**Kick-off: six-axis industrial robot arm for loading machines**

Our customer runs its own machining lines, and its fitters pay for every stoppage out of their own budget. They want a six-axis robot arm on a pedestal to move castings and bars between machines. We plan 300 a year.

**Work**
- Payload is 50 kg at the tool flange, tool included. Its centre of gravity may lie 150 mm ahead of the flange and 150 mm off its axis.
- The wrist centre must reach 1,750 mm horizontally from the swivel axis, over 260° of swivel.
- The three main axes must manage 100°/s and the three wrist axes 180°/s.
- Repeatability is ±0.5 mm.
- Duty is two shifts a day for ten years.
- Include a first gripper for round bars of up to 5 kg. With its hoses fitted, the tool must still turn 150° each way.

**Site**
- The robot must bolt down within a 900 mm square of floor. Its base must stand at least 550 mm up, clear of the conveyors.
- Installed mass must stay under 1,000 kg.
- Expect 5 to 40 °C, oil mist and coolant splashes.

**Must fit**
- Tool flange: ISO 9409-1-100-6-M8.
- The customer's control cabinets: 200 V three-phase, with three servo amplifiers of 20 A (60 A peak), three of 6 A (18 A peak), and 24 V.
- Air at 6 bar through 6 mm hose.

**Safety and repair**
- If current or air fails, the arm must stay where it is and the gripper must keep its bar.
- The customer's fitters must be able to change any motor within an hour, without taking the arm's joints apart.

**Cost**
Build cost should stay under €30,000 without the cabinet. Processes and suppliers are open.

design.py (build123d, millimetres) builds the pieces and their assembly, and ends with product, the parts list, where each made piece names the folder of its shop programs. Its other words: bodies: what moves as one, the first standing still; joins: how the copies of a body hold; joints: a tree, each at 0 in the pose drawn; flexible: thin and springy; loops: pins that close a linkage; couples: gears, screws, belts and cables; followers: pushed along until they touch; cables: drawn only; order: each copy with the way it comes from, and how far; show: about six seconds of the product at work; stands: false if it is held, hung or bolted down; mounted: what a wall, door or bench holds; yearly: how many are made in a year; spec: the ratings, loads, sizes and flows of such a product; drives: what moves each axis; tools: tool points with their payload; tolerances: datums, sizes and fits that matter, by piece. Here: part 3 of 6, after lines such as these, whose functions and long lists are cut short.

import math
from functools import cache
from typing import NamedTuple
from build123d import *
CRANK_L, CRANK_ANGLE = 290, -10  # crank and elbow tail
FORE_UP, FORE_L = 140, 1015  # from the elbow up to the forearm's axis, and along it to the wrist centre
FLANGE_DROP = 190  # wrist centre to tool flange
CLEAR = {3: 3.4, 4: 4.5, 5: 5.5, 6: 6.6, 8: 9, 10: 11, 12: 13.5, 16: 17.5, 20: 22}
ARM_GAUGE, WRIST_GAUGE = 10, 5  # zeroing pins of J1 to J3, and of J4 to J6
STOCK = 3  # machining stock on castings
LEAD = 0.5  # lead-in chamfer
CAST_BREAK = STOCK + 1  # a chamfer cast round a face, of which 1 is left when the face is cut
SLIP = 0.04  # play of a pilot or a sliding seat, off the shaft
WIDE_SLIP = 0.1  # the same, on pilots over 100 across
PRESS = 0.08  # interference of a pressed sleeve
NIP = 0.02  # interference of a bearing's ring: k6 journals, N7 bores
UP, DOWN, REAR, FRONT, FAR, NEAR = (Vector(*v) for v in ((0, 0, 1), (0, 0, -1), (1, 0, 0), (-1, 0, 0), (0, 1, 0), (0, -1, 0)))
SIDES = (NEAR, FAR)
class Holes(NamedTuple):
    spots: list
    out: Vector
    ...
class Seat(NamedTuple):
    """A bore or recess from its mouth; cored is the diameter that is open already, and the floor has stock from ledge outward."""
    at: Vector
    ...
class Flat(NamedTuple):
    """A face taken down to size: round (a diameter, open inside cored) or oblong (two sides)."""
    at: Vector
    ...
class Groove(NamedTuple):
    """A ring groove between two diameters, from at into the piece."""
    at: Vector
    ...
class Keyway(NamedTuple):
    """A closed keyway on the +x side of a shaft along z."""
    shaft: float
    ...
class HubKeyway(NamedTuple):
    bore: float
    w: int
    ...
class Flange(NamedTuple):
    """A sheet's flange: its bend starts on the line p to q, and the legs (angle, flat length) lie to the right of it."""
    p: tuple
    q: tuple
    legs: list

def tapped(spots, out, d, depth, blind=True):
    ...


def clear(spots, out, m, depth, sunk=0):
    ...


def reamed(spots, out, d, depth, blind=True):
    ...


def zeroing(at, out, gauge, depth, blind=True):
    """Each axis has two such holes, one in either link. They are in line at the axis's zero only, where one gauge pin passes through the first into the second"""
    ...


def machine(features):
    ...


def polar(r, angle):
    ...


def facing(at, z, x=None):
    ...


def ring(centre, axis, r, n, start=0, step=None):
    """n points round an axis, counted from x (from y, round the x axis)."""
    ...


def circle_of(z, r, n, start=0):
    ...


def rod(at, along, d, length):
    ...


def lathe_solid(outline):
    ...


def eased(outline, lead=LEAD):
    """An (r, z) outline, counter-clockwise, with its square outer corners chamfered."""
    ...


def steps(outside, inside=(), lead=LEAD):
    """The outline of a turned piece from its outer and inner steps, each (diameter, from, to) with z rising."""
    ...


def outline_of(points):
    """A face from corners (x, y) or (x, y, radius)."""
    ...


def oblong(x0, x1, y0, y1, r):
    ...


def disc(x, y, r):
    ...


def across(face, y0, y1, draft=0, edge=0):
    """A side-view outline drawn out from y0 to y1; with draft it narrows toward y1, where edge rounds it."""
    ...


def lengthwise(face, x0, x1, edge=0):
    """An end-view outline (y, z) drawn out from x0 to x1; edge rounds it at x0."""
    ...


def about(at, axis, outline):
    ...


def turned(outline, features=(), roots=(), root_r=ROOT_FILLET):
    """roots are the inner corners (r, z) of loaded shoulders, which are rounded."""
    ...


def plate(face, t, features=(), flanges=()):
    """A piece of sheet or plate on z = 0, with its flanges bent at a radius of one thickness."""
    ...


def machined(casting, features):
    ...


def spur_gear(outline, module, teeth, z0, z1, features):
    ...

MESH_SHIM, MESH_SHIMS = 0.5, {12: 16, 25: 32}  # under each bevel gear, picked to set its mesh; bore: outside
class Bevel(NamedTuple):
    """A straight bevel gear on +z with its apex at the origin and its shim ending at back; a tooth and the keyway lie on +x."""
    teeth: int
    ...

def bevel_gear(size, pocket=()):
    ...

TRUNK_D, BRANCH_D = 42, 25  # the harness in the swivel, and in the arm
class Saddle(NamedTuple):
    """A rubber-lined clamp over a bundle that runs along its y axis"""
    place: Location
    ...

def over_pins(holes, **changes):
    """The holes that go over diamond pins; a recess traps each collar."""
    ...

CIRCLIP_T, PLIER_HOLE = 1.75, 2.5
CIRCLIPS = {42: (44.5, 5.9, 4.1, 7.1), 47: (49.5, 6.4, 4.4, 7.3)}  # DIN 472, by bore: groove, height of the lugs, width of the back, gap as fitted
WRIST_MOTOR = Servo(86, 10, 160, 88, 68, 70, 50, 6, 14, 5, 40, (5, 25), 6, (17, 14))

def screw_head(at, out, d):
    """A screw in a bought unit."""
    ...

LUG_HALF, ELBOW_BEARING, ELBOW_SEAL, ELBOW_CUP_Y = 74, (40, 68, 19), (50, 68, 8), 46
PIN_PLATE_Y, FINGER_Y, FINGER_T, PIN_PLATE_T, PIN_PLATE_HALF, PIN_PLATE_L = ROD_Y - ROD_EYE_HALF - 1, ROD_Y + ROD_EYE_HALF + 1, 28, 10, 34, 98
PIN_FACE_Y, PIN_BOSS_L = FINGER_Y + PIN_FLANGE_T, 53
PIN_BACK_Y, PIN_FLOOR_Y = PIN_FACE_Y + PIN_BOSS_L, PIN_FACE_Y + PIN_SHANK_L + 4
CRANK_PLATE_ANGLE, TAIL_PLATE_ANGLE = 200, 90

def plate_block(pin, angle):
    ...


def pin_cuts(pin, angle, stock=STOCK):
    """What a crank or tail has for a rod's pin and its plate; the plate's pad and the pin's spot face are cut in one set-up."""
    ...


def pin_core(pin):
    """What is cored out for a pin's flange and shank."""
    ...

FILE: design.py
# ---------------------------------------------------------------- elbow housing, from the elbow's axis
TAIL_PIN = polar(CRANK_L, CRANK_ANGLE)
DRUM_D, DRUM_FROM, DRUM_TO, DRUM_BOLT_R, ROLL_BODY_D = 206, 80, 156, 87, 156  # along the forearm, ahead of the elbow
WRIST_MODULE, PAIR_TEETH, GEAR_W = 1.5, 108, 12
WRIST_TEETH = (80, 75, 70)  # J4, J5, J6: stepped, so that each pinion passes the gears behind its own
WRIST_PINION_TEETH = [PAIR_TEETH - teeth for teeth in WRIST_TEETH]
MOTOR_OFFSET = WRIST_MODULE * PAIR_TEETH / 2
MOTOR_X, MOTOR_PAD_HALF = 95, 45
MOTOR_WALL, PINION_ROOM = 10, 32  # the wall under each motor, and half the width of the room behind it
MOTOR_PADS = [Vector(MOTOR_X, -MOTOR_OFFSET, FORE_UP), Vector(MOTOR_X, MOTOR_OFFSET, FORE_UP), Vector(MOTOR_X, 0, FORE_UP + MOTOR_OFFSET)]  # J4, J5, J6
PINION_W, PINION_FROM = 14, (50, 36, 22)  # from the motors' faces
GEAR_BACKS = [MOTOR_X - z - 1 for z in PINION_FROM]
TAIL_FAR, TAIL_TOP, TAIL_UNDER, TAIL_END, TAIL_WALL = 72, 76, -52, 358, 8
TAIL_NEAR_WALL, TAIL_FLOOR, TAIL_BULKHEAD = 14, TAIL_UNDER + 10, 250  # the tail is a closed box as far as the rod's pin
FAIRING_UNDER = -26
TAIL_SLOT, TAIL_WINDOW = (140, 215, -26, 44), (66, 134, 0, 50)  # the motors' leads pass its top and its floor here
TAIL_SADDLE = Saddle(facing((156, 12, TAIL_FLOOR), UP, NEAR), BRANCH_D)
GEARBOX_NIPPLE, GEARBOX_OUTLET = tapped([(70, MOTOR_OFFSET + MOTOR_PAD_HALF, FORE_UP)], FAR, 6, 13, False), tapped([(-45, DRUM_D / 2, FORE_UP)], FAR, 8, 15, False)
BOOM_PAD, BOOM_PAD_Y, BOOM_SPOTS = (-69, 12, 82, 155), -111, [(-8, 100), (-8, 138)]
VALVE_X, VALVE_Y, VALVE_Z = -8, -44, FORE_UP + 104
VALVE_SPOTS = [(VALVE_X, VALVE_Y + y) for y in (-20, 20)]
SPIGOT_BEARING, SPIGOT_X, SPIGOT_END = (12, 24, 6), 85, 103
SPIGOT_BORE = SPIGOT_BEARING[1] - NIP / 2  # a thin ring takes half the interference
ELBOW_CUTS = [
    Flat(Vector(-DRUM_FROM, 0, FORE_UP), FRONT, DRUM_D + 2, ROLL_BODY_D - 2 * STOCK), Seat(Vector(-DRUM_FROM, 0, FORE_UP), FRONT, ROLL_BODY_D, 24, ROLL_BODY_D - 2 * STOCK, 1),
    tapped(ring((-DRUM_FROM, 0, FORE_UP), FRONT, DRUM_BOLT_R, 8), FRONT, 8, 18),
    *[cut for pad in MOTOR_PADS for cut in (Flat(pad, REAR, (2 * MOTOR_PAD_HALF + 1,) * 2), Seat(pad, REAR, WRIST_MOTOR.pilot, 6, 2 * PINION_ROOM), tapped(ring(pad, REAR, WRIST_MOTOR.bolt_r, 4, 45), REAR, 6, 12))],
    Seat(Vector(SPIGOT_END, 0, FORE_UP), REAR, SPIGOT_BEARING[1], SPIGOT_END - SPIGOT_X + 1),
    *[cut for side in SIDES for cut in (Flat(side * LUG_HALF, side, 104, 58), Seat(side * LUG_HALF, side, ELBOW_BEARING[1] - NIP, LUG_HALF - ELBOW_CUP_Y, 58))], *pin_cuts(TAIL_PIN, TAIL_PLATE_ANGLE),
    tapped([(x, BOOM_PAD_Y, z) for x, z in BOOM_SPOTS], NEAR, 8, 14), tapped([(*p, VALVE_Z) for p in VALVE_SPOTS], UP, 5, 9), tapped(TAIL_SADDLE.spots(TAIL_UNDER - TAIL_FLOOR), DOWN, 5, TAIL_FLOOR - TAIL_UNDER, False),
    GEARBOX_NIPPLE, GEARBOX_OUTLET]

def tail_fairing():
    """The tail's near side swells out over the rod, as far as the lip; it is a shell, open below."""
    face, rear, top = PIN_PLATE_Y + 2, TAIL_PIN[0] - 27, TAIL_TOP - 0.5
    skin = [(96, FINGER_Y + 6), (96, FINGER_Y + 1), (124, FINGER_Y + 1, 40), (182, face, 60), (rear, face), (rear, FINGER_Y + 6)]
    room = [(137, FINGER_Y), (186, face + TAIL_WALL, 52), (rear - 14, face + TAIL_WALL, 6), (rear - 14, FINGER_Y)]
    with BuildPart() as fairing:
        extrude(Plane.XY.offset(top) * outline_of(skin), FAIRING_UNDER - top)
        fillet([edge for edge in fairing.faces().sort_by(Axis.Z)[-1].edges() if 96 < edge.center().X < rear and edge.center().Y < FINGER_Y + 2], 3)
        extrude(Plane.XY.offset(top - TAIL_WALL) * outline_of(room), FAIRING_UNDER - top, mode=Mode.SUBTRACT)
        add(across(outline_of([(200, FAIRING_UNDER - 1), (rear + 1, FAIRING_UNDER - 1), (rear + 1, 8), (224, FAIRING_UNDER + 2, 30)]), FINGER_Y + 7, face - 1), mode=Mode.SUBTRACT)  # over the rod's eye
    return fairing.solid()


@cache
def elbow_housing_casting():
    axis, (pin_x, pin_z), r = (0, 0, FORE_UP), TAIL_PIN, DRUM_D / 2
    with BuildPart() as housing:
        tail = outline_of([(20, TAIL_UNDER), (TAIL_END, TAIL_UNDER, 30), (TAIL_END, TAIL_TOP, 35), (20, TAIL_TOP)])
        add([across(tail, 0, TAIL_FAR, 0, 8), across(tail, 0, FINGER_Y, 0, 4)])
        add(across(outline_of([(-56, 0), (56, 0), (90, 100), (-70, 100)]), 66, -54))
        add(about(axis, REAR, [(0, -DRUM_FROM - STOCK), (r - CAST_BREAK, -DRUM_FROM - STOCK), (r, CAST_BREAK - DRUM_FROM - STOCK), (r, -40), (r - 4, -20), (r - 18, 4), (74, 24), (74, 88), (67, MOTOR_X - 1), (20, MOTOR_X - 1), (18, SPIGOT_END), (0, SPIGOT_END)]))
        for pad in MOTOR_PADS:
            with BuildPart() as boss:
                add(lengthwise(Pos(pad.Y, pad.Z) * oblong(-MOTOR_PAD_HALF, MOTOR_PAD_HALF, -MOTOR_PAD_HALF, MOTOR_PAD_HALF, 10), 14, pad.X + STOCK, 4))
                chamfer(boss.faces().sort_by(Axis.X)[-1].edges(), CAST_BREAK)
        add(across(oblong(*BOOM_PAD, 6), BOOM_PAD_Y, -50))
        extrude(Pos(VALVE_X, VALVE_Y, VALVE_Z) * oblong(-19, 19, -28, 28, 6), -75)
        with BuildPart(mode=Mode.SUBTRACT):  # the tail's two rooms; the one round the pin is open below
            roof, beyond = TAIL_TOP - TAIL_WALL, TAIL_BULKHEAD + TAIL_WALL
            rooms = ([(40, TAIL_FLOOR, 5), (TAIL_BULKHEAD, TAIL_FLOOR, 8), (TAIL_BULKHEAD, roof, 8), (100, roof), (100, 56), (28, 56), (28, 20), (40, 20)],
                     [(beyond, TAIL_UNDER - 1), (pin_x + 24, TAIL_UNDER - 1), (pin_x + 24, TAIL_FLOOR), (TAIL_END - TAIL_WALL, TAIL_FLOOR, 22), (TAIL_END - TAIL_WALL, roof, 27), (beyond, roof, 8)])
            add([across(outline_of(room), TAIL_FAR - TAIL_WALL, FINGER_Y + TAIL_NEAR_WALL) for room in rooms])
            extrude(Plane.XY.offset(TAIL_UNDER - 1) * oblong(*TAIL_WINDOW, 20), 20)
            add(across(disc(pin_x, pin_z, 25), 0, TAIL_FAR + 1))  # the screw of the rod's pin goes in this way
            extrude(Plane.XY.offset(TAIL_TOP + 1) * oblong(*TAIL_SLOT, 12), -20)
        add(about((0, 0, 0), FAR, [(0, -LUG_HALF - STOCK), (47, -LUG_HALF - STOCK), (52, 4 - LUG_HALF), (52, LUG_HALF - 4), (47, LUG_HALF + STOCK), (0, LUG_HALF + STOCK)]))
        end, foot = TAIL_END - 0.5, pin_z - 54
        add([across(outline_of([(pin_x - 62, 12), (pin_x - 52, foot, 50), (end, foot, 58), (end, 12)]), FINGER_Y, FINGER_Y + 14, 0, 4),
             about((pin_x, 0, pin_z), FAR, [(0, FINGER_Y + 1), (50, FINGER_Y + 1), (50, PIN_FACE_Y + 6), (36, PIN_BACK_Y + STOCK), (0, PIN_BACK_Y + STOCK)])])
        add(across(plate_block(TAIL_PIN, TAIL_PLATE_ANGLE), PIN_PLATE_Y - STOCK, FINGER_Y + 5))
        hood = [(pin_x - 44, 52), (TAIL_END - 15, 52, 18), (TAIL_END - 15, 8), (TAIL_END - 0.5, 8), (TAIL_END - 0.5, TAIL_TOP - 0.5, 35), (pin_x - 44, TAIL_TOP - 0.5)]
        add(across(outline_of(hood), FINGER_Y + 5, PIN_PLATE_Y + 2, 0, 3))  # lip over the rod's eye
        add(tail_fairing())
        rim = [(end - 14, 12), (end - 14, pin_z - 24, 30), (pin_x + 39, foot + 21), (pin_x + 39, foot + 8), (end - 1, pin_z - 24, 45), (end - 1, 12)]
        add(across(outline_of(rim), FINGER_Y + 5, FINGER_Y - 8, 0, 3))
        bore = ROLL_BODY_D / 2 - STOCK  # gear chamber
        add(about(axis, REAR, [(0, -DRUM_FROM - 5), (bore, -DRUM_FROM - 5), (bore, -57), (88, -50), (88, -22), (66, 16), (64, 75), (19, 75), (17, SPIGOT_X), (0, SPIGOT_X)]), mode=Mode.SUBTRACT)
        add([rod((21, pad.Y, pad.Z), REAR, 2 * PINION_ROOM, pad.X - 15) for pad in MOTOR_PADS], mode=Mode.SUBTRACT)
        with BuildPart(mode=Mode.SUBTRACT):  # the motor pads' corners, the valve's post and the boom's pad are cored out from the chamber, for even walls
            add([lengthwise(Pos(pad.Y, pad.Z) * oblong(-PINION_ROOM, PINION_ROOM, -PINION_ROOM, PINION_ROOM, 5), 21, pad.X - MOTOR_WALL) for pad in MOTOR_PADS])
            extrude(Pos(VALVE_X, VALVE_Y, VALVE_Z - 15) * oblong(-10, 10, -19, 19, 4), -55)
            add(across(oblong(-34, BOOM_PAD[1] - 11, BOOM_PAD[2] + 12, BOOM_PAD[3] - 12, 6), BOOM_PAD_Y + 22, -50))
        add([about((0, 0, 0), FAR, [(0, -80), (29, -80), (29, -38), (41, -30), (41, 30), (29, 38), (29, 80), (0, 80)]), pin_core(TAIL_PIN)], mode=Mode.SUBTRACT)
    return housing.part


def make_elbow_housing():
    return machined(elbow_housing_casting(), ELBOW_CUTS)


# ---------------------------------------------------------------- J4 and the three nested drives; z runs forward from the elbow
ROLL_FLANGE_D, ROLL_FLANGE_TO, ROLL_OUT, ROLL_OUT_D, ROLL_BOLT_R, ROLL_PILOT, ROLL_INPUT_D = 188, 95, 146, 144, 64, 60, 40
ROLL_CASE_HOLES = clear(circle_of(ROLL_FLANGE_TO, DRUM_BOLT_R, 8, 22.5), UP, 8, ROLL_FLANGE_TO - DRUM_FROM)
ROLL_OUTPUT_TAPS = tapped(circle_of(ROLL_OUT, ROLL_BOLT_R, 12, 15), UP, 6, 15)
ROLL_INPUT_KEY, ROLL_GEAR_NOSE = Keyway(ROLL_INPUT_D, 21, 5, 20), 35
ROLL_SEAL, ROLL_DOWEL = (25, 47, 7), reamed([(-ROLL_BOLT_R, 0, ROLL_OUT)], UP, 6, 11)  # the seal shuts the gearbox off from the forearm, whose spigot keeps it in
ROLL_RECESS, ROLL_INPUT_END, DRUM_SEAM = ROLL_OUT - 5, ROLL_OUT - 17, DRUM_TO - 28
ROLL_DRUM = steps([(DRUM_D, DRUM_FROM + 0.3, DRUM_SEAM), (DRUM_D - 2, DRUM_SEAM, DRUM_TO)], [(ROLL_FLANGE_D + 1, DRUM_FROM + 0.3, ROLL_FLANGE_TO), (ROLL_BODY_D, ROLL_FLANGE_TO, DRUM_TO)], 1)
DRUM_HOLES = Holes(circle_of(DRUM_TO, DRUM_BOLT_R, 8, 22.5), UP, CLEAR[8], DRUM_TO - ROLL_FLANGE_TO, sink=(14, 2))
DRUM_NIPPLE, DRUM_OUTLET = (tapped([side * DRUM_D / 2 + UP * 104], side, m, m + 2) for side, m in zip(SIDES, (6, 8)))
ROLL_GREASE_WAYS = [Holes(port.spots, port.out, 5, (DRUM_D - ROLL_BODY_D) / 2) for port in (DRUM_NIPPLE, DRUM_OUTLET)]  # on to the reducer's ports
DRUM_TURN, ROLL_ZERO_WAY, ROLL_ZERO_Z = 22.5, REAR.rotate(Axis.Z, 60), (ROLL_OUT + DRUM_TO) / 2  # the gauge pin goes through the drum into the forearm's flange, between the screws of both
DRUM_PORTS = [*ROLL_GREASE_WAYS, DRUM_NIPPLE, DRUM_OUTLET, *[zeroing(way * (DRUM_D / 2 - 1) + UP * ROLL_ZERO_Z, way, WRIST_GAUGE, (DRUM_D - ROLL_BODY_D) / 2 - 1, False) for way in [ROLL_ZERO_WAY.rotate(Axis.Z, DRUM_TURN)]]]


def make_roll_reducer_case():
    return turned(steps([(ROLL_BODY_D - WIDE_SLIP, 58, DRUM_FROM), (ROLL_FLANGE_D, DRUM_FROM, ROLL_FLANGE_TO), (ROLL_BODY_D - WIDE_SLIP, ROLL_FLANGE_TO, ROLL_OUT - 2)], [(ROLL_INPUT_D + 6.1, 58, 110), (ROLL_OUT_D + 0.1, 110, ROLL_OUT - 2)]),
                  [ROLL_CASE_HOLES, *[way._replace(depth=(DRUM_D - ROLL_INPUT_D) / 2) for way in ROLL_GREASE_WAYS]])


def make_roll_reducer_output():
    seat = ROLL_RECESS - ROLL_SEAL[2]
    return turned(steps([(ROLL_OUT_D, 110.1, ROLL_OUT)], [(ROLL_INPUT_D + 6.1, 110.1, ROLL_INPUT_END + 0.1), (30, ROLL_INPUT_END + 0.1, seat), (ROLL_SEAL[1], seat, ROLL_RECESS), (ROLL_PILOT, ROLL_RECESS, ROLL_OUT)]), [ROLL_OUTPUT_TAPS, over_pins(ROLL_DOWEL)])


def make_roll_reducer_input():
    return turned(steps([(ROLL_INPUT_D, 8, ROLL_GEAR_NOSE), (ROLL_INPUT_D + 6, ROLL_GEAR_NOSE, ROLL_INPUT_END)], [(28, 8, ROLL_INPUT_END)]), [ROLL_INPUT_KEY])


def make_roll_drum():
    return turned(ROLL_DRUM, [DRUM_HOLES, *DRUM_PORTS])


BEND_SHAFT_D, BEND_SHAFT_BORE, TWIST_SHAFT_D, NEST_BEARING = 25, 14.4, 12, (35, 47, 7)
BEND_JOURNAL, TWIST_JOURNAL = BEND_SHAFT_D - SLIP, TWIST_SHAFT_D - SLIP  # ground; both are held at the wrist and float at the elbow, as the forearm grows with heat
ROLL_GEAR_D, BEND_GEAR_D, TWIST_GEAR_D = (WRIST_MODULE * (teeth + 2) for teeth in WRIST_TEETH)
ROLL_GEAR_Z, BEND_GEAR_Z, TWIST_GEAR_Z = (-x for x in GEAR_BACKS)
BEND_HUB_END, END_PLAY = -14, 1
TWIST_HUB_END, ROLL_HUB_START = BEND_GEAR_Z - END_PLAY, BEND_GEAR_Z + GEAR_W + END_PLAY
ROLL_GEAR = steps([(56, ROLL_HUB_START, ROLL_GEAR_Z), (ROLL_GEAR_D, ROLL_GEAR_Z, ROLL_GEAR_Z + GEAR_W), (56, ROLL_GEAR_Z + GEAR_W, ROLL_GEAR_NOSE)], [(NEST_BEARING[1] - NIP / 2, ROLL_HUB_START, ROLL_GEAR_Z + NEST_BEARING[2]), (ROLL_INPUT_D, ROLL_GEAR_Z + NEST_BEARING[2], ROLL_GEAR_NOSE)])
BEND_GEAR = steps([(BEND_GEAR_D, BEND_GEAR_Z, BEND_GEAR_Z + GEAR_W), (39, BEND_GEAR_Z + GEAR_W, ROLL_GEAR_Z), (NEST_BEARING[0] - SLIP, ROLL_GEAR_Z, BEND_HUB_END)], [(BEND_SHAFT_D, BEND_GEAR_Z, BEND_HUB_END)])
TWIST_GEAR = steps([(15, -SPIGOT_X, 1 - SPIGOT_X), (26, 1 - SPIGOT_X, TWIST_GEAR_Z), (TWIST_GEAR_D, TWIST_GEAR_Z, TWIST_GEAR_Z + GEAR_W), (36, TWIST_GEAR_Z + GEAR_W, TWIST_HUB_END)], [(TWIST_SHAFT_D, -SPIGOT_X, TWIST_HUB_END)])
ROLL_SET, TWIST_SET = (tapped([(-hub / 2, 0, z)], FRONT, 5, (hub - bore) / 2, False) for hub, bore, z in ((56, ROLL_INPUT_D, 21), (26, TWIST_SHAFT_D, TWIST_GEAR_Z - 6)))
ROLL_GEAR_CUTS = [HubKeyway(ROLL_INPUT_D, 5, ROLL_GEAR_Z, ROLL_GEAR_NOSE), ROLL_SET]
BEND_GEAR_CUTS = [HubKeyway(BEND_SHAFT_D, 4, BEND_GEAR_Z, BEND_HUB_END)]
TWIST_GEAR_CUTS = [HubKeyway(TWIST_SHAFT_D, 4, -SPIGOT_X, TWIST_HUB_END), TWIST_SET]
PINION_ENDS = [max(z + PINION_W, WRIST_MOTOR.reach + 1) for z in PINION_FROM]


def wrist_pinion(k):
    """Blank, module, teeth, their two ends and the keyway of the roll (0), bend (1) or twist (2) pinion."""
    start, z0, z1, end = WRIST_MOTOR.shoulder, PINION_FROM[k], PINION_FROM[k] + PINION_W, PINION_ENDS[k]
    blank = steps([(26, start, z0), (WRIST_MODULE * (WRIST_PINION_TEETH[k] + 2), z0, z1), *[(26, z1, end)] * (end > z1)], [(WRIST_MOTOR.shaft, start, end)])
    return blank, WRIST_MODULE, WRIST_PINION_TEETH[k], z0, z1, [HubKeyway(WRIST_MOTOR.shaft, 5, start, end)]


def make_roll_gear():
    return spur_gear(ROLL_GEAR, WRIST_MODULE, WRIST_TEETH[0], ROLL_GEAR_Z, ROLL_GEAR_Z + GEAR_W, ROLL_GEAR_CUTS)


def make_bend_gear():
    return spur_gear(BEND_GEAR, WRIST_MODULE, WRIST_TEETH[1], BEND_GEAR_Z, BEND_GEAR_Z + GEAR_W, BEND_GEAR_CUTS)


def make_twist_gear():
    return spur_gear(TWIST_GEAR, WRIST_MODULE, WRIST_TEETH[2], TWIST_GEAR_Z, TWIST_GEAR_Z + GEAR_W, TWIST_GEAR_CUTS)


def make_roll_pinion():
    return spur_gear(*wrist_pinion(0))


def make_bend_pinion():
    return spur_gear(*wrist_pinion(1))


def make_twist_pinion():
    return spur_gear(*wrist_pinion(2))


# bevel gears of the wrist, bought as lapped pairs
LARGE_MITRE, SMALL_MITRE = Bevel(34, 45, 59, 38, BEND_SHAFT_D, 48, 32), Bevel(22, 45, 28.5, 20, TWIST_SHAFT_D, 22)
UPPER_BEVEL, LOWER_BEVEL = Bevel(22, 30, 39, 20, TWIST_SHAFT_D, 32), Bevel(22, 15, 74, 20, TWIST_SHAFT_D, 65)
MITRE_BORE_END = 37


def make_large_mitre_gear():
    seat = SMALL_MITRE.back + SPIGOT_BEARING[2]
    return bevel_gear(LARGE_MITRE, [(BEND_SHAFT_D / 2, LARGE_MITRE.back - MESH_SHIM), (BEND_SHAFT_D / 2, MITRE_BORE_END), (10, MITRE_BORE_END), (10, seat), (SPIGOT_BORE / 2, seat)])


BEND_SHAFT_ENDS, TWIST_SHAFT_ENDS = (BEND_GEAR_Z, FORE_L - MITRE_BORE_END), (-SPIGOT_X - SPIGOT_BEARING[2], FORE_L - 14)
BEND_SHAFT_KEYS = [Keyway(BEND_SHAFT_D, z, 4, 16) for z in (BEND_GEAR_Z + 14, FORE_L - LARGE_MITRE.key_z)]
TWIST_SHAFT_KEYS = [Keyway(TWIST_SHAFT_D, z, 4, 12) for z in (TWIST_GEAR_Z + 2, FORE_L - SMALL_MITRE.key_z)]
# The ground twist shaft runs in two oil-filled bushes, 756 apart, and would whirl only above 2500 rpm. Each is pressed into a reamed seat at the end of a wider lead-in
STEADY_D, STEADY_L, STEADY_GRIP = 16, 20, 0.03
STEADY_SEATS = [reamed([UP * end], out, STEADY_D, depth) for end, out, depth in zip(BEND_SHAFT_ENDS, (DOWN, UP), (180, 120))]
STEADY_LEAD_INS = [Holes(seat.spots, seat.out, STEADY_D + 0.5, seat.depth - STEADY_L - 1, blind=True) for seat in STEADY_SEATS]


def make_bend_shaft():
    return turned(steps([(BEND_JOURNAL, *BEND_SHAFT_ENDS)], [(BEND_SHAFT_BORE, *BEND_SHAFT_ENDS)], 0.3), [*BEND_SHAFT_KEYS, *STEADY_LEAD_INS, *STEADY_SEATS])


def make_twist_shaft():
    return turned(steps([(TWIST_JOURNAL, *TWIST_SHAFT_ENDS)], lead=0.3), TWIST_SHAFT_KEYS)


def make_shaft_steady():
    return turned(steps([(STEADY_D + STEADY_GRIP, 0, STEADY_L)], [(TWIST_SHAFT_D, 0, STEADY_L)], 0.4))


# ---------------------------------------------------------------- forearm
NECK_L, NECK_FLANGE_R, NECK_FLANGE_T, NECK_BOLT_R, COLLAR_D, COLLAR_T = 177, 44, 12, 38, 52, 4
FORE_END, ROOT_FLANGE_TO, FORE_R, ROOT_R, RIB_T = FORE_L - NECK_L, ROLL_OUT + 18, 41, 56, 9
FORE_SKIN = [(ROOT_R + 1, ROOT_FLANGE_TO), (ROOT_R, 207), (ROOT_R - 3, 210), (47, 212), (46, 270), (FORE_R, 276), (FORE_R, 722), (44, 727), (44, 740), (FORE_R - 1, 746), (32.5, 752), (32.5, FORE_END - NECK_FLANGE_T)]
ROOT_HOLES = clear(circle_of(ROOT_FLANGE_TO, ROLL_BOLT_R, 12, 15), UP, 6, ROOT_FLANGE_TO - ROLL_OUT)
NECK_HOLES = clear(circle_of(FORE_END - NECK_FLANGE_T, NECK_BOLT_R, 12, 15), DOWN, 5, NECK_FLANGE_T)
FOREARM_HOLES = [ROOT_HOLES, NECK_HOLES, reamed(circle_of(FORE_END, NECK_BOLT_R, 4), UP, 5, NECK_FLANGE_T, False), reamed(ROLL_DOWEL.spots, DOWN, ROLL_DOWEL.d, ROOT_FLANGE_TO - ROLL_OUT, False),
                 zeroing(ROLL_ZERO_WAY * ROLL_OUT_D / 2 + UP * ROLL_ZERO_Z, ROLL_ZERO_WAY, WRIST_GAUGE, 8)]
FORE_BORE_R, FORE_START, FORE_TIP = 21, ROLL_OUT - 4, FORE_END + COLLAR_T
FORE_BORE = [(FORE_BORE_R, FORE_TIP + STOCK), (FORE_BORE_R, 750), (33, 735), (33, 280), (38, 215), (46, 200), (46, 172), (FORE_BORE_R, 162), (FORE_BORE_R, FORE_START - STOCK)]


def spigot(d, tip, face, rim):
    """A turned end as (r, z): a pilot of diameter d from its tip to the flange's face, and that face out to rim."""
    r = (d - SLIP) / 2
    return [(r - LEAD, tip), (r, tip + math.copysign(LEAD, face - tip)), (r, face), (rim, face)]


ROOT_END = [*spigot(ROLL_PILOT, FORE_START, ROLL_OUT, ROLL_OUT_D / 2 - LEAD), (ROLL_OUT_D / 2, ROLL_OUT + LEAD), (ROLL_OUT_D / 2, ROOT_FLANGE_TO + 1)]
NECK_END = spigot(COLLAR_D, FORE_TIP, FORE_END, NECK_FLANGE_R + 1)


@cache
def forearm_casting():
    with BuildPart() as forearm:
        with BuildSketch(Plane.XZ):
            Polygon((ROLL_PILOT / 2 + STOCK, FORE_START - STOCK), (ROLL_PILOT / 2 + STOCK + 1, ROLL_OUT - STOCK), (ROLL_OUT_D / 2 + STOCK, ROLL_OUT - STOCK), (ROLL_OUT_D / 2 + STOCK, ROOT_FLANGE_TO), *FORE_SKIN,
                    (NECK_FLANGE_R, FORE_END - NECK_FLANGE_T), (NECK_FLANGE_R, FORE_END + STOCK), (COLLAR_D / 2 + STOCK + 1, FORE_END + STOCK), (COLLAR_D / 2 + STOCK, FORE_TIP + STOCK), *FORE_BORE, align=None)
        revolve(axis=Axis.Z)
        rib = outline_of([(39, 205), (ROOT_R - 1, 205), (ROOT_R - 1, 275, 60), (FORE_R - 1, 345), (39, 345)])
        with PolarLocations(0, 8):
            add([across(rib, 0, side.Y * RIB_T / 2) for side in SIDES])
    return forearm.part


def make_forearm():
    with BuildPart() as forearm:
        add(forearm_casting())
        add(lathe_solid([(0, FORE_START), *ROOT_END, (ROLL_OUT_D / 2, FORE_END), *NECK_END[::-1], (0, FORE_TIP)]), mode=Mode.INTERSECT)
        machine(FOREARM_HOLES)
    return forearm.part


# ---------------------------------------------------------------- wrist, from its centre
NECK_R, HEAD_R, HEAD_NEAR, HEAD_FAR, CARTRIDGE_D, SLEEVE_D, MITRE_WAY = 38, 46, 41, 44, 60, 40, 56
NECK_BEARING, SIDE_BEARING, SLANT_BEARING = (25, 47, 12), (SLEEVE_D, 62, 12), (20, 42, 12)
BEND_CARRIER_R, BEND_ZERO_X = 36, 67  # the gauge pin goes through the bending body's rim into the neck
# the cartridge is guided at both ends; the neck's screws and dowels hold its flange between housing and forearm
CARTRIDGE_SEAT, COLLAR_SEAT, CARTRIDGE_NOSE, NECK_SEAL = LARGE_MITRE.back + 2 * NECK_BEARING[2], NECK_L - COLLAR_T, (64, 86), (BEND_SHAFT_D, 40, 7)
NECK_SEAL_Z = CARTRIDGE_SEAT + NECK_SEAL[2] + 1
CARTRIDGE = steps([(MITRE_WAY - SLIP, LARGE_MITRE.back - 5, 150), (CARTRIDGE_D - SLIP, 150, COLLAR_SEAT), (2 * NECK_FLANGE_R, COLLAR_SEAT, NECK_L)],
                  [(NECK_BEARING[1] - NIP, LARGE_MITRE.back - 5, CARTRIDGE_SEAT), (NECK_SEAL[1], CARTRIDGE_SEAT, NECK_SEAL_Z), (36, NECK_SEAL_Z, COLLAR_SEAT - 1), (COLLAR_D, COLLAR_SEAT - 1, NECK_L)])
CARTRIDGE_HOLES = [clear(circle_of(NECK_L, NECK_BOLT_R, 12, 15), UP, 5, COLLAR_T), reamed(circle_of(NECK_L, NECK_BOLT_R, 4), UP, 5, COLLAR_T, False)]
NECK_DOWELS, CARRIER_DOWELS = reamed(ring(REAR * COLLAR_SEAT, REAR, NECK_BOLT_R, 4), REAR, 5, 11), reamed(ring(FAR * HEAD_FAR, FAR, BEND_CARRIER_R, 4), FAR, 6, 12)
HEAD_NIPPLE = tapped([(-HEAD_R, 0, 0)], FRONT, 6, 14, False)  # feeds the mitre gears and, through them, the bend reducer
HEAD_HOLES = [HEAD_NIPPLE, zeroing((BEND_ZERO_X, 0.5 - NECK_R, 0), NEAR, WRIST_GAUGE, 4)]
CARTRIDGE_GROOVE = Groove(UP * LARGE_MITRE.back, UP, NECK_BEARING[1] - 1, CIRCLIPS[47][0], CIRCLIP_T + 0.1)
WRIST_HOUSING_CUTS = [
    Flat(REAR * COLLAR_SEAT, REAR, 2 * NECK_FLANGE_R + 2, 50), Seat(REAR * COLLAR_SEAT, REAR, CARTRIDGE_D, 28, CARTRIDGE_D - 2 * STOCK),
    Seat(REAR * CARTRIDGE_NOSE[1], REAR, MITRE_WAY, CARTRIDGE_NOSE[1] - CARTRIDGE_NOSE[0] + 1, MITRE_WAY - 2 * STOCK),
    tapped(ring(REAR * COLLAR_SEAT, REAR, NECK_BOLT_R, 12, 15), REAR, 5, 16), NECK_DOWELS, CARRIER_DOWELS, *HEAD_HOLES,
    Flat(FAR * HEAD_FAR, FAR, 2 * HEAD_R + 2, 46), Seat(FAR * HEAD_FAR, FAR, MITRE_WAY, 17, MITRE_WAY - 2 * STOCK), tapped(ring(FAR * HEAD_FAR, FAR, BEND_CARRIER_R, 8, 22.5), FAR, 6, 18),
    Flat(NEAR * HEAD_NEAR, NEAR, 50, 30), Seat(NEAR * HEAD_NEAR, NEAR, SLEEVE_D + NIP / 2 - PRESS, 18, SLEEVE_D - 2 * STOCK)]


@cache
def wrist_housing_casting():
    with BuildPart() as housing:
        add(about((0, 0, 0), FAR, [(0, -HEAD_NEAR - STOCK), (23, -HEAD_NEAR - STOCK), (24, -38), (31, -38), (HEAD_R - 1, -24), (HEAD_R, 0), (HEAD_R - 1, HEAD_FAR + STOCK), (0, HEAD_FAR + STOCK)]))
        add(about((0, 0, 0), REAR, [(0, 10), (NECK_R - 0.5, 10), (NECK_R - 0.5, 136), (NECK_FLANGE_R, COLLAR_SEAT - 18), (NECK_FLANGE_R, COLLAR_SEAT + STOCK), (0, COLLAR_SEAT + STOCK)]))
        add(about((0, 0, 0), FAR, [(0, -50), (SLEEVE_D / 2 - STOCK, -50), (SLEEVE_D / 2 - STOCK, -26), (26, -26), (32, -18), (32, 22), (MITRE_WAY / 2 - STOCK, 30), (MITRE_WAY / 2 - STOCK, 50), (0, 50)]), mode=Mode.SUBTRACT)
        add(about((0, 0, 0), REAR, [(0, 12), (29, 12), (29, CARTRIDGE_NOSE[0]), *[(MITRE_WAY / 2 - STOCK, x) for x in CARTRIDGE_NOSE], (31, CARTRIDGE_NOSE[1]), (31, 143),
                                    (CARTRIDGE_D / 2 - STOCK, 150), (CARTRIDGE_D / 2 - STOCK, NECK_L + 5), (0, NECK_L + 5)]), mode=Mode.SUBTRACT)
    return housing.part


def make_wrist_housing():
    return machined(wrist_housing_casting(), WRIST_HOUSING_CUTS)


def make_bearing_cartridge():
    return turned(CARTRIDGE, [CARTRIDGE_GROOVE, *CARTRIDGE_HOLES])


# J6 crosses the bend axis, then runs down a shaft that leans 30 degrees to the twist reducer
SLANT_ANGLE, SLANT_L = 30, 184  # between the two apexes
SLANT_WAY = Vector(0, -math.sin(math.radians(SLANT_ANGLE)), math.cos(math.radians(SLANT_ANGLE)))
UPPER_APEX, LOWER_APEX = -SLANT_WAY.Y * SLANT_L, Vector(0, 0, -SLANT_WAY.Z * SLANT_L)
SLANT_SEATS = (84, 114)
SLANT_JOURNAL = SLANT_BEARING[0] + NIP / 2
SLANT_SHAFT = steps([(TWIST_JOURNAL, 56, LOWER_BEVEL.back), (SLANT_JOURNAL, LOWER_BEVEL.back, SLANT_SEATS[0] + SLANT_BEARING[2]), (25, SLANT_SEATS[0] + SLANT_BEARING[2], SLANT_SEATS[1]),
                     (SLANT_JOURNAL, SLANT_SEATS[1], SLANT_L - UPPER_BEVEL.back), (TWIST_JOURNAL, SLANT_L - UPPER_BEVEL.back, SLANT_L - 24)])
SLANT_KEYS = [Keyway(TWIST_SHAFT_D, z, 4, 12) for z in (LOWER_BEVEL.key_z, SLANT_L - UPPER_BEVEL.key_z)]
CROSS_BEARING = (TWIST_SHAFT_D, 32, 10)
CROSS_BORE = CROSS_BEARING[1] + SLIP  # the sleeve closes a little as it is pressed in, so the rings are bonded
CROSS_SEATS = (SMALL_MITRE.back, UPPER_APEX - UPPER_BEVEL.back - CROSS_BEARING[2])
CROSS_SHAFT_ENDS = (14, UPPER_APEX - 24)
CROSS_KEYS = [Keyway(TWIST_SHAFT_D, z, 4, 12) for z in (SMALL_MITRE.key_z, UPPER_APEX - UPPER_BEVEL.key_z)]
SLEEVE_TO = HEAD_NEAR + SIDE_BEARING[2]
CROSS_SLEEVE = steps([(SLEEVE_D + NIP / 2, CROSS_SEATS[0], SLEEVE_TO), (46, SLEEVE_TO, SLEEVE_TO + 2)],
                     [(CROSS_BORE, CROSS_SEATS[0], CROSS_SEATS[0] + CROSS_BEARING[2]), (28, CROSS_SEATS[0] + CROSS_BEARING[2], CROSS_SEATS[1]), (CROSS_BORE, CROSS_SEATS[1], SLEEVE_TO + 2)])


def make_slant_shaft():
    return turned(SLANT_SHAFT, SLANT_KEYS)


def make_cross_shaft():
    return turned(steps([(TWIST_JOURNAL, *CROSS_SHAFT_ENDS)], lead=0.3), CROSS_KEYS)


def make_cross_sleeve():
    return turned(CROSS_SLEEVE)


# bending body: a fork round the wrist housing
BODY_HALF, BODY_DROP, NEAR_ARM, FAR_ARM, BEND_SEAT, BEND_CASE_D, BEND_BOLT_R, DOME_Y = 74, 112, 42, 47, 70, 108, 61, 104
LID_D, LID_T, LID_BOLT_R, SLOPE_TOP, SLOPE_LID_R, SLOPE_LID_H = 84, 3, 37, 44, 56, 68
SLOPE_OUT = Vector(0, SLOPE_TOP - BODY_DROP, BODY_HALF - DOME_Y).normalized()
SLOPE = Plane(origin=(0, -BODY_HALF, -BODY_DROP), x_dir=REAR, z_dir=SLOPE_OUT)
SLOPE_SPOTS = [(0, 12), (-40, 34), (40, 34), (0, 63)]
CORNER_SPOTS = [p for a in (-1, 1) for b in (-1, 1) for p in ((67 * a, 54 * b), (54 * a, 67 * b))]
CORNER_DOWELS = [(-61, -61), (61, 61)]
SQUARE = [p for a, b in ((1, 1), (-1, 1), (-1, -1), (1, -1)) for p in [(a * BODY_HALF, b * (BODY_HALF - 14)), (a * (BODY_HALF - 14), b * BODY_HALF)][::a * b]]
LID_TAPS = tapped(ring(NEAR * DOME_Y, NEAR, LID_BOLT_R, 4, 45), NEAR, 4, 8)
SLOPE_TAPS = tapped([SLOPE.from_local_coords(p) for p in SLOPE_SPOTS], SLOPE_OUT, 4, 7)
DOME_NIPPLE, DOME_OUTLET = tapped([(0, -55, 73)], UP, 6, 17, False), tapped([(61, -61, -75)], REAR, 8, 14, False)
BENDING_BODY_HOLES = [SLOPE_TAPS, DOME_NIPPLE, DOME_OUTLET]
BEND_ZERO = zeroing((BEND_ZERO_X, -74, 0), NEAR, WRIST_GAUGE, 74 - NEAR_ARM, False)._replace(sink=(8, 10))
BENDING_BODY_CUTS = [
    Flat(DOWN * BODY_DROP, DOWN, (2 * BODY_HALF + 2, 2 * BODY_HALF + 6)), tapped([(*p, -BODY_DROP) for p in CORNER_SPOTS], DOWN, 6, 14), Holes([(*p, -BODY_DROP) for p in CORNER_DOWELS], DOWN, 5, 7, "ream", True),
    Flat(FAR * BEND_SEAT, FAR, 140, 100), Seat(FAR * BEND_SEAT, FAR, BEND_CASE_D, BEND_SEAT - FAR_ARM + 1, BEND_CASE_D - 2 * STOCK), tapped(ring(FAR * BEND_SEAT, FAR, BEND_BOLT_R, 8, 22.5), FAR, 5, 14),
    Flat(NEAR * DOME_Y, NEAR, 90, 60), Seat(NEAR * 56, NEAR, SIDE_BEARING[1] - NIP, 56 - NEAR_ARM + 1, SIDE_BEARING[1] - 2 * STOCK), LID_TAPS, BEND_ZERO,
    Seat(LOWER_APEX + SLANT_WAY * 78, -SLANT_WAY, SLANT_BEARING[1] - NIP, SLANT_SEATS[1] + SLANT_BEARING[2] - 78, 38), Groove(LOWER_APEX + SLANT_WAY * (SLANT_SEATS[0] - CIRCLIP_T - 0.1), -SLANT_WAY, SLANT_BEARING[1] - 1, CIRCLIPS[42][0], CIRCLIP_T + 0.1),
    *BENDING_BODY_HOLES]


@cache
def bending_body_casting():
    under, wall = -BODY_DROP - STOCK, 9
    with BuildPart() as body:
        extrude(Plane.XY.offset(under) * outline_of([(*p, 3) for p in SQUARE]), 11)
        add([across(outline_of([(-BODY_HALF, under + 10), (BODY_HALF, under + 10), (BODY_HALF - 2, -94), (2 - BODY_HALF, -94)]), a * 45, a * 62) for a in (-1, 1)])
        add(across(outline_of([(-62, under + 10), (62, under + 10), (61, -94), (-61, -94)]), 61, BODY_HALF - 1))
        add(across(outline_of([(-BODY_HALF + 1, -105), (BODY_HALF - 1, -105), (34, -74, 10), (-34, -74, 10)]), FAR_ARM + 1, -NEAR_ARM - 1))  # bridge
        add(across(outline_of([(-60, -105), (60, -105), (52, -40), (-52, -40)]), FAR_ARM, BEND_SEAT - 4, 0, 4))
        add(about((0, 0, 0), FAR, [(0, FAR_ARM), (66, FAR_ARM), (69, FAR_ARM + 3), (68, BEND_SEAT + STOCK), (0, BEND_SEAT + STOCK)]))
        add(about((0, 0, 0), NEAR, [(0, NEAR_ARM), (70, NEAR_ARM), (73, NEAR_ARM + 3), (73, 62), (70, 65), (66, 66), (58, 86), (SLOPE_TOP, DOME_Y), (SLOPE_TOP - 1, DOME_Y + STOCK), (0, DOME_Y + STOCK)]))
        add(lengthwise(outline_of([(-NEAR_ARM, -20), (-80, -20), (-DOME_Y, -SLOPE_TOP, 4), (-BODY_HALF, -BODY_DROP), (-NEAR_ARM, -BODY_DROP)]), -61, 61))
        add(lathe_solid([(0, -80), (24, -80), (19, -66), (0, -66)]))  # over the end screw of the last bevel gear
        with BuildPart(mode=Mode.SUBTRACT):  # grease chambers
            add(about((0, 0, 0), NEAR, [(0, NEAR_ARM - 1), (SIDE_BEARING[1] / 2 - STOCK, NEAR_ARM - 1), (SIDE_BEARING[1] / 2 - STOCK, 56), (40, 56), (44, 51), (58, 51), (56, 64), (48, 82), (32.5, 92), (32.5, DOME_Y + 5), (0, DOME_Y + 5)]))
            add(lathe_solid([(0, under - 1), (54, under - 1), (54, -104), (26, -83), (15, -83), (12, -74), (0, -74)]))
            add(lengthwise(outline_of([(-NEAR_ARM - wall, -40), (-58, -40), (-58, -29), (-76, -29), (-86, -45), (-63, -100), (-NEAR_ARM - wall, -100)]), wall - 56, 56 - wall))
        add(about(LOWER_APEX, SLANT_WAY, [(0, 78), (28, 78), (28, 130), (0, 130)]))
        add(about(LOWER_APEX, SLANT_WAY, [(0, 45), (23, 45), (23, 78), (19, 78), (19, 132), (21, 140), (21, 163), (0, 163)]), mode=Mode.SUBTRACT)
        add([rod(SLOPE.from_local_coords((x, 53, 1)), -SLOPE_OUT, 16, 22) for x in (-31, 31)], mode=Mode.SUBTRACT)  # greasing windows
        add([rod(NEAR * (NEAR_ARM - 1), NEAR, SIDE_BEARING[1] - 2 * STOCK, 20), rod(FAR * (FAR_ARM - 1), FAR, BEND_CASE_D - 2 * STOCK, 30)], mode=Mode.SUBTRACT)
    return body.part

def make_bending_body():
    return machined(bending_body_casting(), BENDING_BODY_CUTS)


SIDE_LID, SIDE_LID_HOLES = disc(0, 0, LID_D / 2), clear(circle_of(LID_T, LID_BOLT_R, 4, 45), UP, 4, LID_T)
SLOPE_LID = (disc(0, SLOPE_LID_R + 4, SLOPE_LID_R) & outline_of([(-70, 0), (70, 0), (70, SLOPE_LID_H + 2), (-70, SLOPE_LID_H + 2)])).faces()[0]
SLOPE_LID_HOLES = clear([(*p, LID_T) for p in SLOPE_SPOTS], UP, 4, LID_T)


def make_side_lid():
    return plate(SIDE_LID, LID_T, [SIDE_LID_HOLES])


def make_slope_lid():
    return plate(SLOPE_LID, LID_T, [SLOPE_LID_HOLES])


# J5 reducer: carrier on the wrist housing, case on the bending body; z runs from the wrist centre to the far side
BEND_FLANGE_D, BEND_FLANGE_TO, BEND_BACK, BEND_CARRIER_D = 136, BEND_SEAT + 12, BEND_SEAT + 26, 88
BEND_CASE_HOLES = clear(circle_of(BEND_FLANGE_TO, BEND_BOLT_R, 8, 22.5), UP, 5, BEND_FLANGE_TO - BEND_SEAT)
BEND_CARRIER_TO = BEND_BACK - 5
BEND_CARRIER_HOLES = clear(circle_of(BEND_CARRIER_TO, BEND_CARRIER_R, 8, 22.5), UP, 6, BEND_CARRIER_TO - HEAD_FAR, 8)
BEND_INPUT_KEY = Keyway(BEND_SHAFT_D, LARGE_MITRE.key_z, 4, 16)
COVER_RIM, COVER_CROWN = BEND_FLANGE_TO + 6, BEND_BACK + 11
COVER_OUTLET = tapped(circle_of(COVER_CROWN, BEND_CARRIER_R, 1, 67.5), UP, 8, COVER_CROWN - BEND_BACK - 2, False)
REDUCER_COVER = eased([(BEND_CASE_D / 2, BEND_FLANGE_TO), (BEND_FLANGE_D / 2, BEND_FLANGE_TO), (BEND_FLANGE_D / 2, COVER_RIM), (56.5, COVER_RIM), (56.5, COVER_CROWN), (0, COVER_CROWN), (0, BEND_BACK + 2), (BEND_CASE_D / 2, BEND_BACK + 2)])
REDUCER_COVER_HOLES = clear(circle_of(COVER_RIM, BEND_BOLT_R, 8, 22.5), UP, 5, COVER_RIM - BEND_FLANGE_TO)


def make_bend_reducer_case():
    return turned(steps([(BEND_CASE_D - WIDE_SLIP, FAR_ARM + 1, BEND_SEAT), (BEND_FLANGE_D, BEND_SEAT, BEND_FLANGE_TO), (BEND_CASE_D - WIDE_SLIP, BEND_FLANGE_TO, BEND_BACK)],
                        [(BEND_CARRIER_D + 4.1, FAR_ARM + 1, 60), (BEND_CARRIER_D + 0.1, 60, BEND_CARRIER_TO + 0.1), (30.1, BEND_CARRIER_TO + 0.1, BEND_BACK)]),
                  [BEND_CASE_HOLES, Holes(circle_of(BEND_BACK, BEND_CARRIER_R, 8, 22.5), UP, 12, 5)])


def make_bend_reducer_carrier():
    return turned(steps([(MITRE_WAY - SLIP, HEAD_FAR - 4, HEAD_FAR), (BEND_CARRIER_D + 4, HEAD_FAR, 59.9), (BEND_CARRIER_D, 59.9, BEND_CARRIER_TO)],
                        [(LARGE_MITRE.hub + 4, HEAD_FAR - 4, LARGE_MITRE.back + 1), (30.1, LARGE_MITRE.back + 1, BEND_CARRIER_TO)]),
                  [BEND_CARRIER_HOLES, over_pins(CARRIER_DOWELS, spots=circle_of(HEAD_FAR, BEND_CARRIER_R, 4), out=DOWN)])


def make_bend_reducer_input():
    return turned(steps([(BEND_SHAFT_D, MITRE_BORE_END + 0.5, LARGE_MITRE.back), (30, LARGE_MITRE.back, BEND_BACK)]), [BEND_INPUT_KEY])


def make_reducer_cover():
    return turned(REDUCER_COVER, [REDUCER_COVER_HOLES, COVER_OUTLET])


# J6: square plate, reducer and tool flange; heights from the wrist centre
TWIST_PLATE_T, TWIST_PILOT, TWIST_BOLT_R, TWIST_D, TWIST_UNDER, TWIST_OUT, TWIST_OUT_D, TWIST_OUT_R = 18, 112, 68, 160, -172, -175, 124, 42
TWIST_TOP = -BODY_DROP - TWIST_PLATE_T
TWIST_PLATE = outline_of([(*p, 3) for p in SQUARE])
TWIST_PLATE_BOLTS, TWIST_PLATE_CORNERS = clear(circle_of(TWIST_PLATE_T, TWIST_BOLT_R, 8, 22.5), UP, 6, TWIST_PLATE_T, 8), clear([(*p, 0) for p in CORNER_SPOTS], DOWN, 6, TWIST_PLATE_T)
TWIST_PLATE_CUTS = [Seat(UP * TWIST_PLATE_T, UP, TWIST_PILOT, TWIST_PLATE_T + 0.5, TWIST_PILOT - 4), TWIST_PLATE_BOLTS, TWIST_PLATE_CORNERS, Holes([(*p, TWIST_PLATE_T) for p in CORNER_DOWELS], UP, 5, TWIST_PLATE_T, "ream")]
TWIST_CASE_TAPS = tapped(circle_of(TWIST_TOP, TWIST_BOLT_R, 8, 22.5), UP, 6, 13)
TWIST_NIPPLE, TWIST_OUTLET = (tapped([side * TWIST_D / 2 + UP * (TWIST_TOP - 14)], side, m, m + 2) for side, m in zip(SIDES, (6, 8)))
FLANGE_DOWEL = reamed([(26, 0, TWIST_OUT)], DOWN, 6, 13)
TWIST_OUTPUT_TAPS = tapped(circle_of(TWIST_OUT, TWIST_OUT_R, 6, 15), DOWN, 6, 14)
TWIST_INPUT_KEY, TWIST_SHOULDER = Keyway(TWIST_SHAFT_D, LOWER_APEX.Z + LOWER_BEVEL.key_z, 4, 12), LOWER_APEX.Z + 55
TWIST_GEAR_BACK = LOWER_APEX.Z + LOWER_BEVEL.back - MESH_SHIM  # an end screw and its washer clamp the bevel gear onto its shim, against the mesh's thrust
TWIST_INPUT_END = TWIST_GEAR_BACK - 1
TWIST_END_TAP = tapped([UP * TWIST_INPUT_END], UP, 5, 10)
FLANGE_D, ISO_R, ISO_PILOT = 125, 50, 63  # ISO 9409-1-100-6-M8: six M8 and an 8 H7 dowel on 100, pilot 63 H7
NOSE_D, NOSE_Z, TWIST_ZERO_Z = 112, -162, -167.5  # the flange's collar is centred on the output's nose; the gauge pin goes through the case's skirt into it
TOOL_FLANGE = steps([(FLANGE_D, -FLANGE_DROP, NOSE_Z - 0.5)], [(ISO_PILOT, -FLANGE_DROP, 6 - FLANGE_DROP), (20, 6 - FLANGE_DROP, TWIST_OUT), (NOSE_D, TWIST_OUT, NOSE_Z - 0.5)])
FLANGE_T = FLANGE_DROP + TWIST_OUT
TOOL_FLANGE_BOLTS = clear(circle_of(-FLANGE_DROP, TWIST_OUT_R, 6, 15), DOWN, 6, FLANGE_T, 7)
ISO_DOWEL = reamed([(ISO_R, 0, -FLANGE_DROP)], DOWN, 8, FLANGE_T, False)
TOOL_FLANGE_HOLES = [TOOL_FLANGE_BOLTS, tapped(circle_of(-FLANGE_DROP, ISO_R, 6, 30), DOWN, 8, FLANGE_T, False), ISO_DOWEL,
                     reamed([(*FLANGE_DOWEL.spots[0][:2], 6 - FLANGE_DROP)], DOWN, FLANGE_DOWEL.d, FLANGE_T - 6, False)]
TOOL_FLANGE_ZERO, TWIST_CASE_ZERO = (zeroing((0, outer / 2, TWIST_ZERO_Z), FAR, WRIST_GAUGE, (outer - inner) / 2, False) for outer, inner in ((FLANGE_D, NOSE_D), (TWIST_D, FLANGE_D + 1)))


def make_twist_plate():
    return plate(TWIST_PLATE, TWIST_PLATE_T, TWIST_PLATE_CUTS)


def make_twist_reducer_case():
    return turned(steps([(TWIST_D, TWIST_UNDER, TWIST_UNDER + 7), (TWIST_D - 2, TWIST_UNDER + 7, TWIST_UNDER + 8), (TWIST_D, TWIST_UNDER + 8, TWIST_TOP), (TWIST_PILOT - WIDE_SLIP, TWIST_TOP, TWIST_TOP + 3)],
                        [(FLANGE_D + 1, TWIST_UNDER, NOSE_Z), (TWIST_OUT_D + 0.1, NOSE_Z, -150), (16.1, -150, TWIST_TOP + 3)]), [TWIST_CASE_TAPS, TWIST_NIPPLE, TWIST_OUTLET, TWIST_CASE_ZERO])


def make_twist_reducer_output():
    return turned(steps([(NOSE_D - SLIP, TWIST_OUT, NOSE_Z), (TWIST_OUT_D, NOSE_Z, -150.1)], [(40, TWIST_OUT, TWIST_OUT + 5), (16.1, TWIST_OUT + 5, -150.1)]), [TWIST_OUTPUT_TAPS, over_pins(FLANGE_DOWEL)])


def make_twist_reducer_input():
    return turned(steps([(16, TWIST_OUT + 7, TWIST_SHOULDER), (TWIST_SHAFT_D, TWIST_SHOULDER, TWIST_INPUT_END)]), [TWIST_INPUT_KEY, TWIST_END_TAP])


def make_tool_flange():
    return turned(TOOL_FLANGE, [*TOOL_FLANGE_HOLES, TOOL_FLANGE_ZERO])


# ---------------------------------------------------------------- collision sensor and gripper; heights from the wrist centre
SENSOR_D, SENSOR_RING, SENSOR_UNDER, STEM_PLATE, STEM_UNDER, DISC_UNDER, POST_END = 134, -240, -256, -278, -290, -307, -425
SENSOR_BOLTS = clear(circle_of(SENSOR_UNDER, ISO_R, 6, 30), DOWN, 8, -SENSOR_UNDER - FLANGE_DROP, 9)
SENSOR_DOWEL = over_pins(ISO_DOWEL, out=UP, depth=10, blind=True)
SENSOR_LEAD = Vector(-SENSOR_D / 2 - 16, 0, -218)
STEM_TAPS = tapped(circle_of(STEM_UNDER, ISO_R, 6), DOWN, 8, STEM_PLATE - STEM_UNDER, False)


def make_sensor_body():
    with BuildPart() as sensor:
        add(turned(steps([(SENSOR_D, SENSOR_RING, -FLANGE_DROP), (ISO_PILOT - SLIP, -FLANGE_DROP, 5 - FLANGE_DROP)])))
        add(lengthwise(oblong(-12, 12, SENSOR_LEAD.Z - 14, SENSOR_LEAD.Z + 14, 3), SENSOR_LEAD.X, -50))  # switch housing
        machine([SENSOR_BOLTS, SENSOR_DOWEL])
    return sensor.part


def make_sensor_ring():
    with BuildPart() as lid:
        add(turned(steps([(SENSOR_D - 8, SENSOR_UNDER, SENSOR_UNDER + 6), (SENSOR_D, SENSOR_UNDER + 6, SENSOR_RING)], [(50, SENSOR_UNDER, SENSOR_RING)], 1), [SENSOR_BOLTS]))
        with PolarLocations(SENSOR_D / 2 - 6, 6):  # its own screws lie in scallops
            add(rod((2, 0, SENSOR_UNDER), UP, 14, 9), mode=Mode.SUBTRACT)
            add(screw_head((0, 0, SENSOR_UNDER + 9), DOWN, 8))
    return lid.part


def make_sensor_stem():
    return turned(steps([(40 - SLIP, STEM_UNDER - 3, STEM_UNDER), (124, STEM_UNDER, STEM_PLATE), (50, STEM_PLATE, SENSOR_RING)]), [STEM_TAPS, Holes(circle_of(STEM_UNDER, ISO_R, 6, 30), DOWN, 14, STEM_PLATE - STEM_UNDER)])


POST_D, POST_SPIGOT, POST_SCREW_Z = 40, 24, (-365, -405)
BAR_T, BAR_X, BAR_TAIL, BAR_STEP, BAR_FACE, BAR_TOP, BAR_END = 25, 12, 26, 34, 50, -320, -680
GRIPPER_DISC = steps([(150, DISC_UNDER, STEM_UNDER)], [(POST_SPIGOT, DISC_UNDER, STEM_UNDER - 4), (40, STEM_UNDER - 4, STEM_UNDER)], 1)
DISC_HOLES = clear(circle_of(DISC_UNDER, ISO_R, 6), DOWN, 8, STEM_UNDER - DISC_UNDER)
GRIPPER_POST = steps([(POST_D, POST_END, DISC_UNDER), (POST_SPIGOT - 0.1, DISC_UNDER, DISC_UNDER + 12)], lead=1)
POST_BOLTS = clear([(-POST_D / 2, 0, z) for z in POST_SCREW_Z], FRONT, 8, POST_D / 2 + BAR_X, 9)
POST_CUTS = [Flat(Vector(BAR_X, 0, (POST_END + BAR_TOP) / 2), REAR, (POST_D + 20, BAR_TOP - POST_END + 4), stock=POST_D / 2 - BAR_X), POST_BOLTS]
BAR = outline_of([(BAR_X, BAR_TOP), (BAR_X, BAR_END), (BAR_TAIL, BAR_END), (BAR_TAIL, -572, 3), (BAR_STEP, -572), (BAR_STEP, -522, 3), (BAR_FACE, -522), (BAR_FACE, BAR_TOP)])
CYLINDER_SIDE, CYLINDER_Z, STROKE, GRIP_GAP = 38, (-500, -322), 75, 2
GRIP_X = BAR_FACE + CYLINDER_SIDE / 2
CYLINDER_SCREW_Z, JAW_SCREW_Z, BRACKET_SPOTS = (-340, -480), (-661, -673), [(BAR_STEP + 4, z) for z in (-352, -385)]
BAR_CYLINDER_BOLTS = clear([(BAR_X, z, BAR_T / 2) for z in CYLINDER_SCREW_Z], FRONT, 5, BAR_FACE - BAR_X, 9)
BAR_JAW_BOLTS = clear([(BAR_X, z, BAR_T / 2) for z in JAW_SCREW_Z], FRONT, 5, BAR_TAIL - BAR_X, 5.5)
BAR_BRACKET_TAPS = tapped([(*p, BAR_T) for p in BRACKET_SPOTS], UP, 5, 10)
BAR_HOLES = [BAR_BRACKET_TAPS, tapped([(BAR_X, z, BAR_T / 2) for z in POST_SCREW_Z], FRONT, 8, 15), BAR_CYLINDER_BOLTS, BAR_JAW_BOLTS]
JAW_W, JAW_V, JAW_TOP, FIXED_LIP, FIXED_UNDER = 40, 20, -610, -654, -692
JAW_LIP, JAW_STEP, JAW_HEEL = FIXED_LIP + GRIP_GAP, JAW_TOP - 12, BAR_STEP + 1.5
FIXED_JAW = outline_of([(BAR_TAIL, FIXED_UNDER), (GRIP_X + 20, FIXED_UNDER), (GRIP_X + 36, FIXED_UNDER + 14), (GRIP_X + 36, FIXED_LIP), (GRIP_X + 30, FIXED_LIP), (GRIP_X, FIXED_LIP - JAW_V, 8), (GRIP_X - 30, FIXED_LIP), (BAR_TAIL, FIXED_LIP)])
MOVING_JAW = outline_of([(JAW_HEEL, JAW_LIP), (GRIP_X - 30, JAW_LIP), (GRIP_X, JAW_LIP + JAW_V, 8), (GRIP_X + 30, JAW_LIP), (GRIP_X + 35, JAW_LIP), (GRIP_X + 35, JAW_STEP - 16),
                         (GRIP_X + 19, JAW_STEP, 8), (GRIP_X + 19, JAW_TOP), (GRIP_X - 19, JAW_TOP), (GRIP_X - 19, JAW_STEP, 8), (JAW_HEEL, JAW_STEP)])
JAW_RELIEF = Holes([(GRIP_X, FIXED_LIP - JAW_V + 1, JAW_W)], UP, 6, JAW_W)  # at the root of the V
FIXED_JAW_TAPS = tapped([(BAR_TAIL, z, JAW_W / 2) for z in JAW_SCREW_Z], FRONT, 5, 13)
# two flats on the piston rod lie in a slot of the jaw and keep its V in line; a screw from under the V holds it on the rod's end
ROD_FLATS, SLOT_PLAY, ROD_END = 13, 0.1, JAW_TOP - 6
JAW_SLOT = Flat(Vector(GRIP_X, ROD_END, JAW_W / 2), FAR, (ROD_FLATS + SLOT_PLAY, JAW_W + 24), stock=JAW_TOP - ROD_END)
JAW_SCREW, ROD_END_TAP = clear([(GRIP_X, ROD_END - 21, JAW_W / 2)], NEAR, 6, 21, 12), tapped([(GRIP_X, 0, ROD_END)], DOWN, 6, 13)
CYLINDER_TAPS = tapped([(BAR_FACE, 0, z) for z in CYLINDER_SCREW_Z], FRONT, 5, 7.5)
CYLINDER_PORTS = tapped([(GRIP_X, -CYLINDER_SIDE / 2, z) for z in (-334, -452)], NEAR, 5, 6)
PISTON_Z, PISTON_L, PISTON_ROD_D = -443, 14, 16
BRACKET_X, BRACKET_TOP, BRACKET_KNEE, BRACKET_LEG = BAR_X - 6, -335, -438, 34
HOSE_BRACKET = outline_of([(BRACKET_X, BRACKET_KNEE), (BAR_FACE, BRACKET_KNEE), (BAR_FACE, BRACKET_TOP, 4), (BAR_X + 6, BRACKET_TOP, 4), (BAR_X + 6, POST_END - 1), (BRACKET_X, POST_END - 1)])
BRACKET_FLANGES = [Flange((BRACKET_X, BRACKET_KNEE), (BAR_FACE, BRACKET_KNEE), [(90, BRACKET_LEG)])]
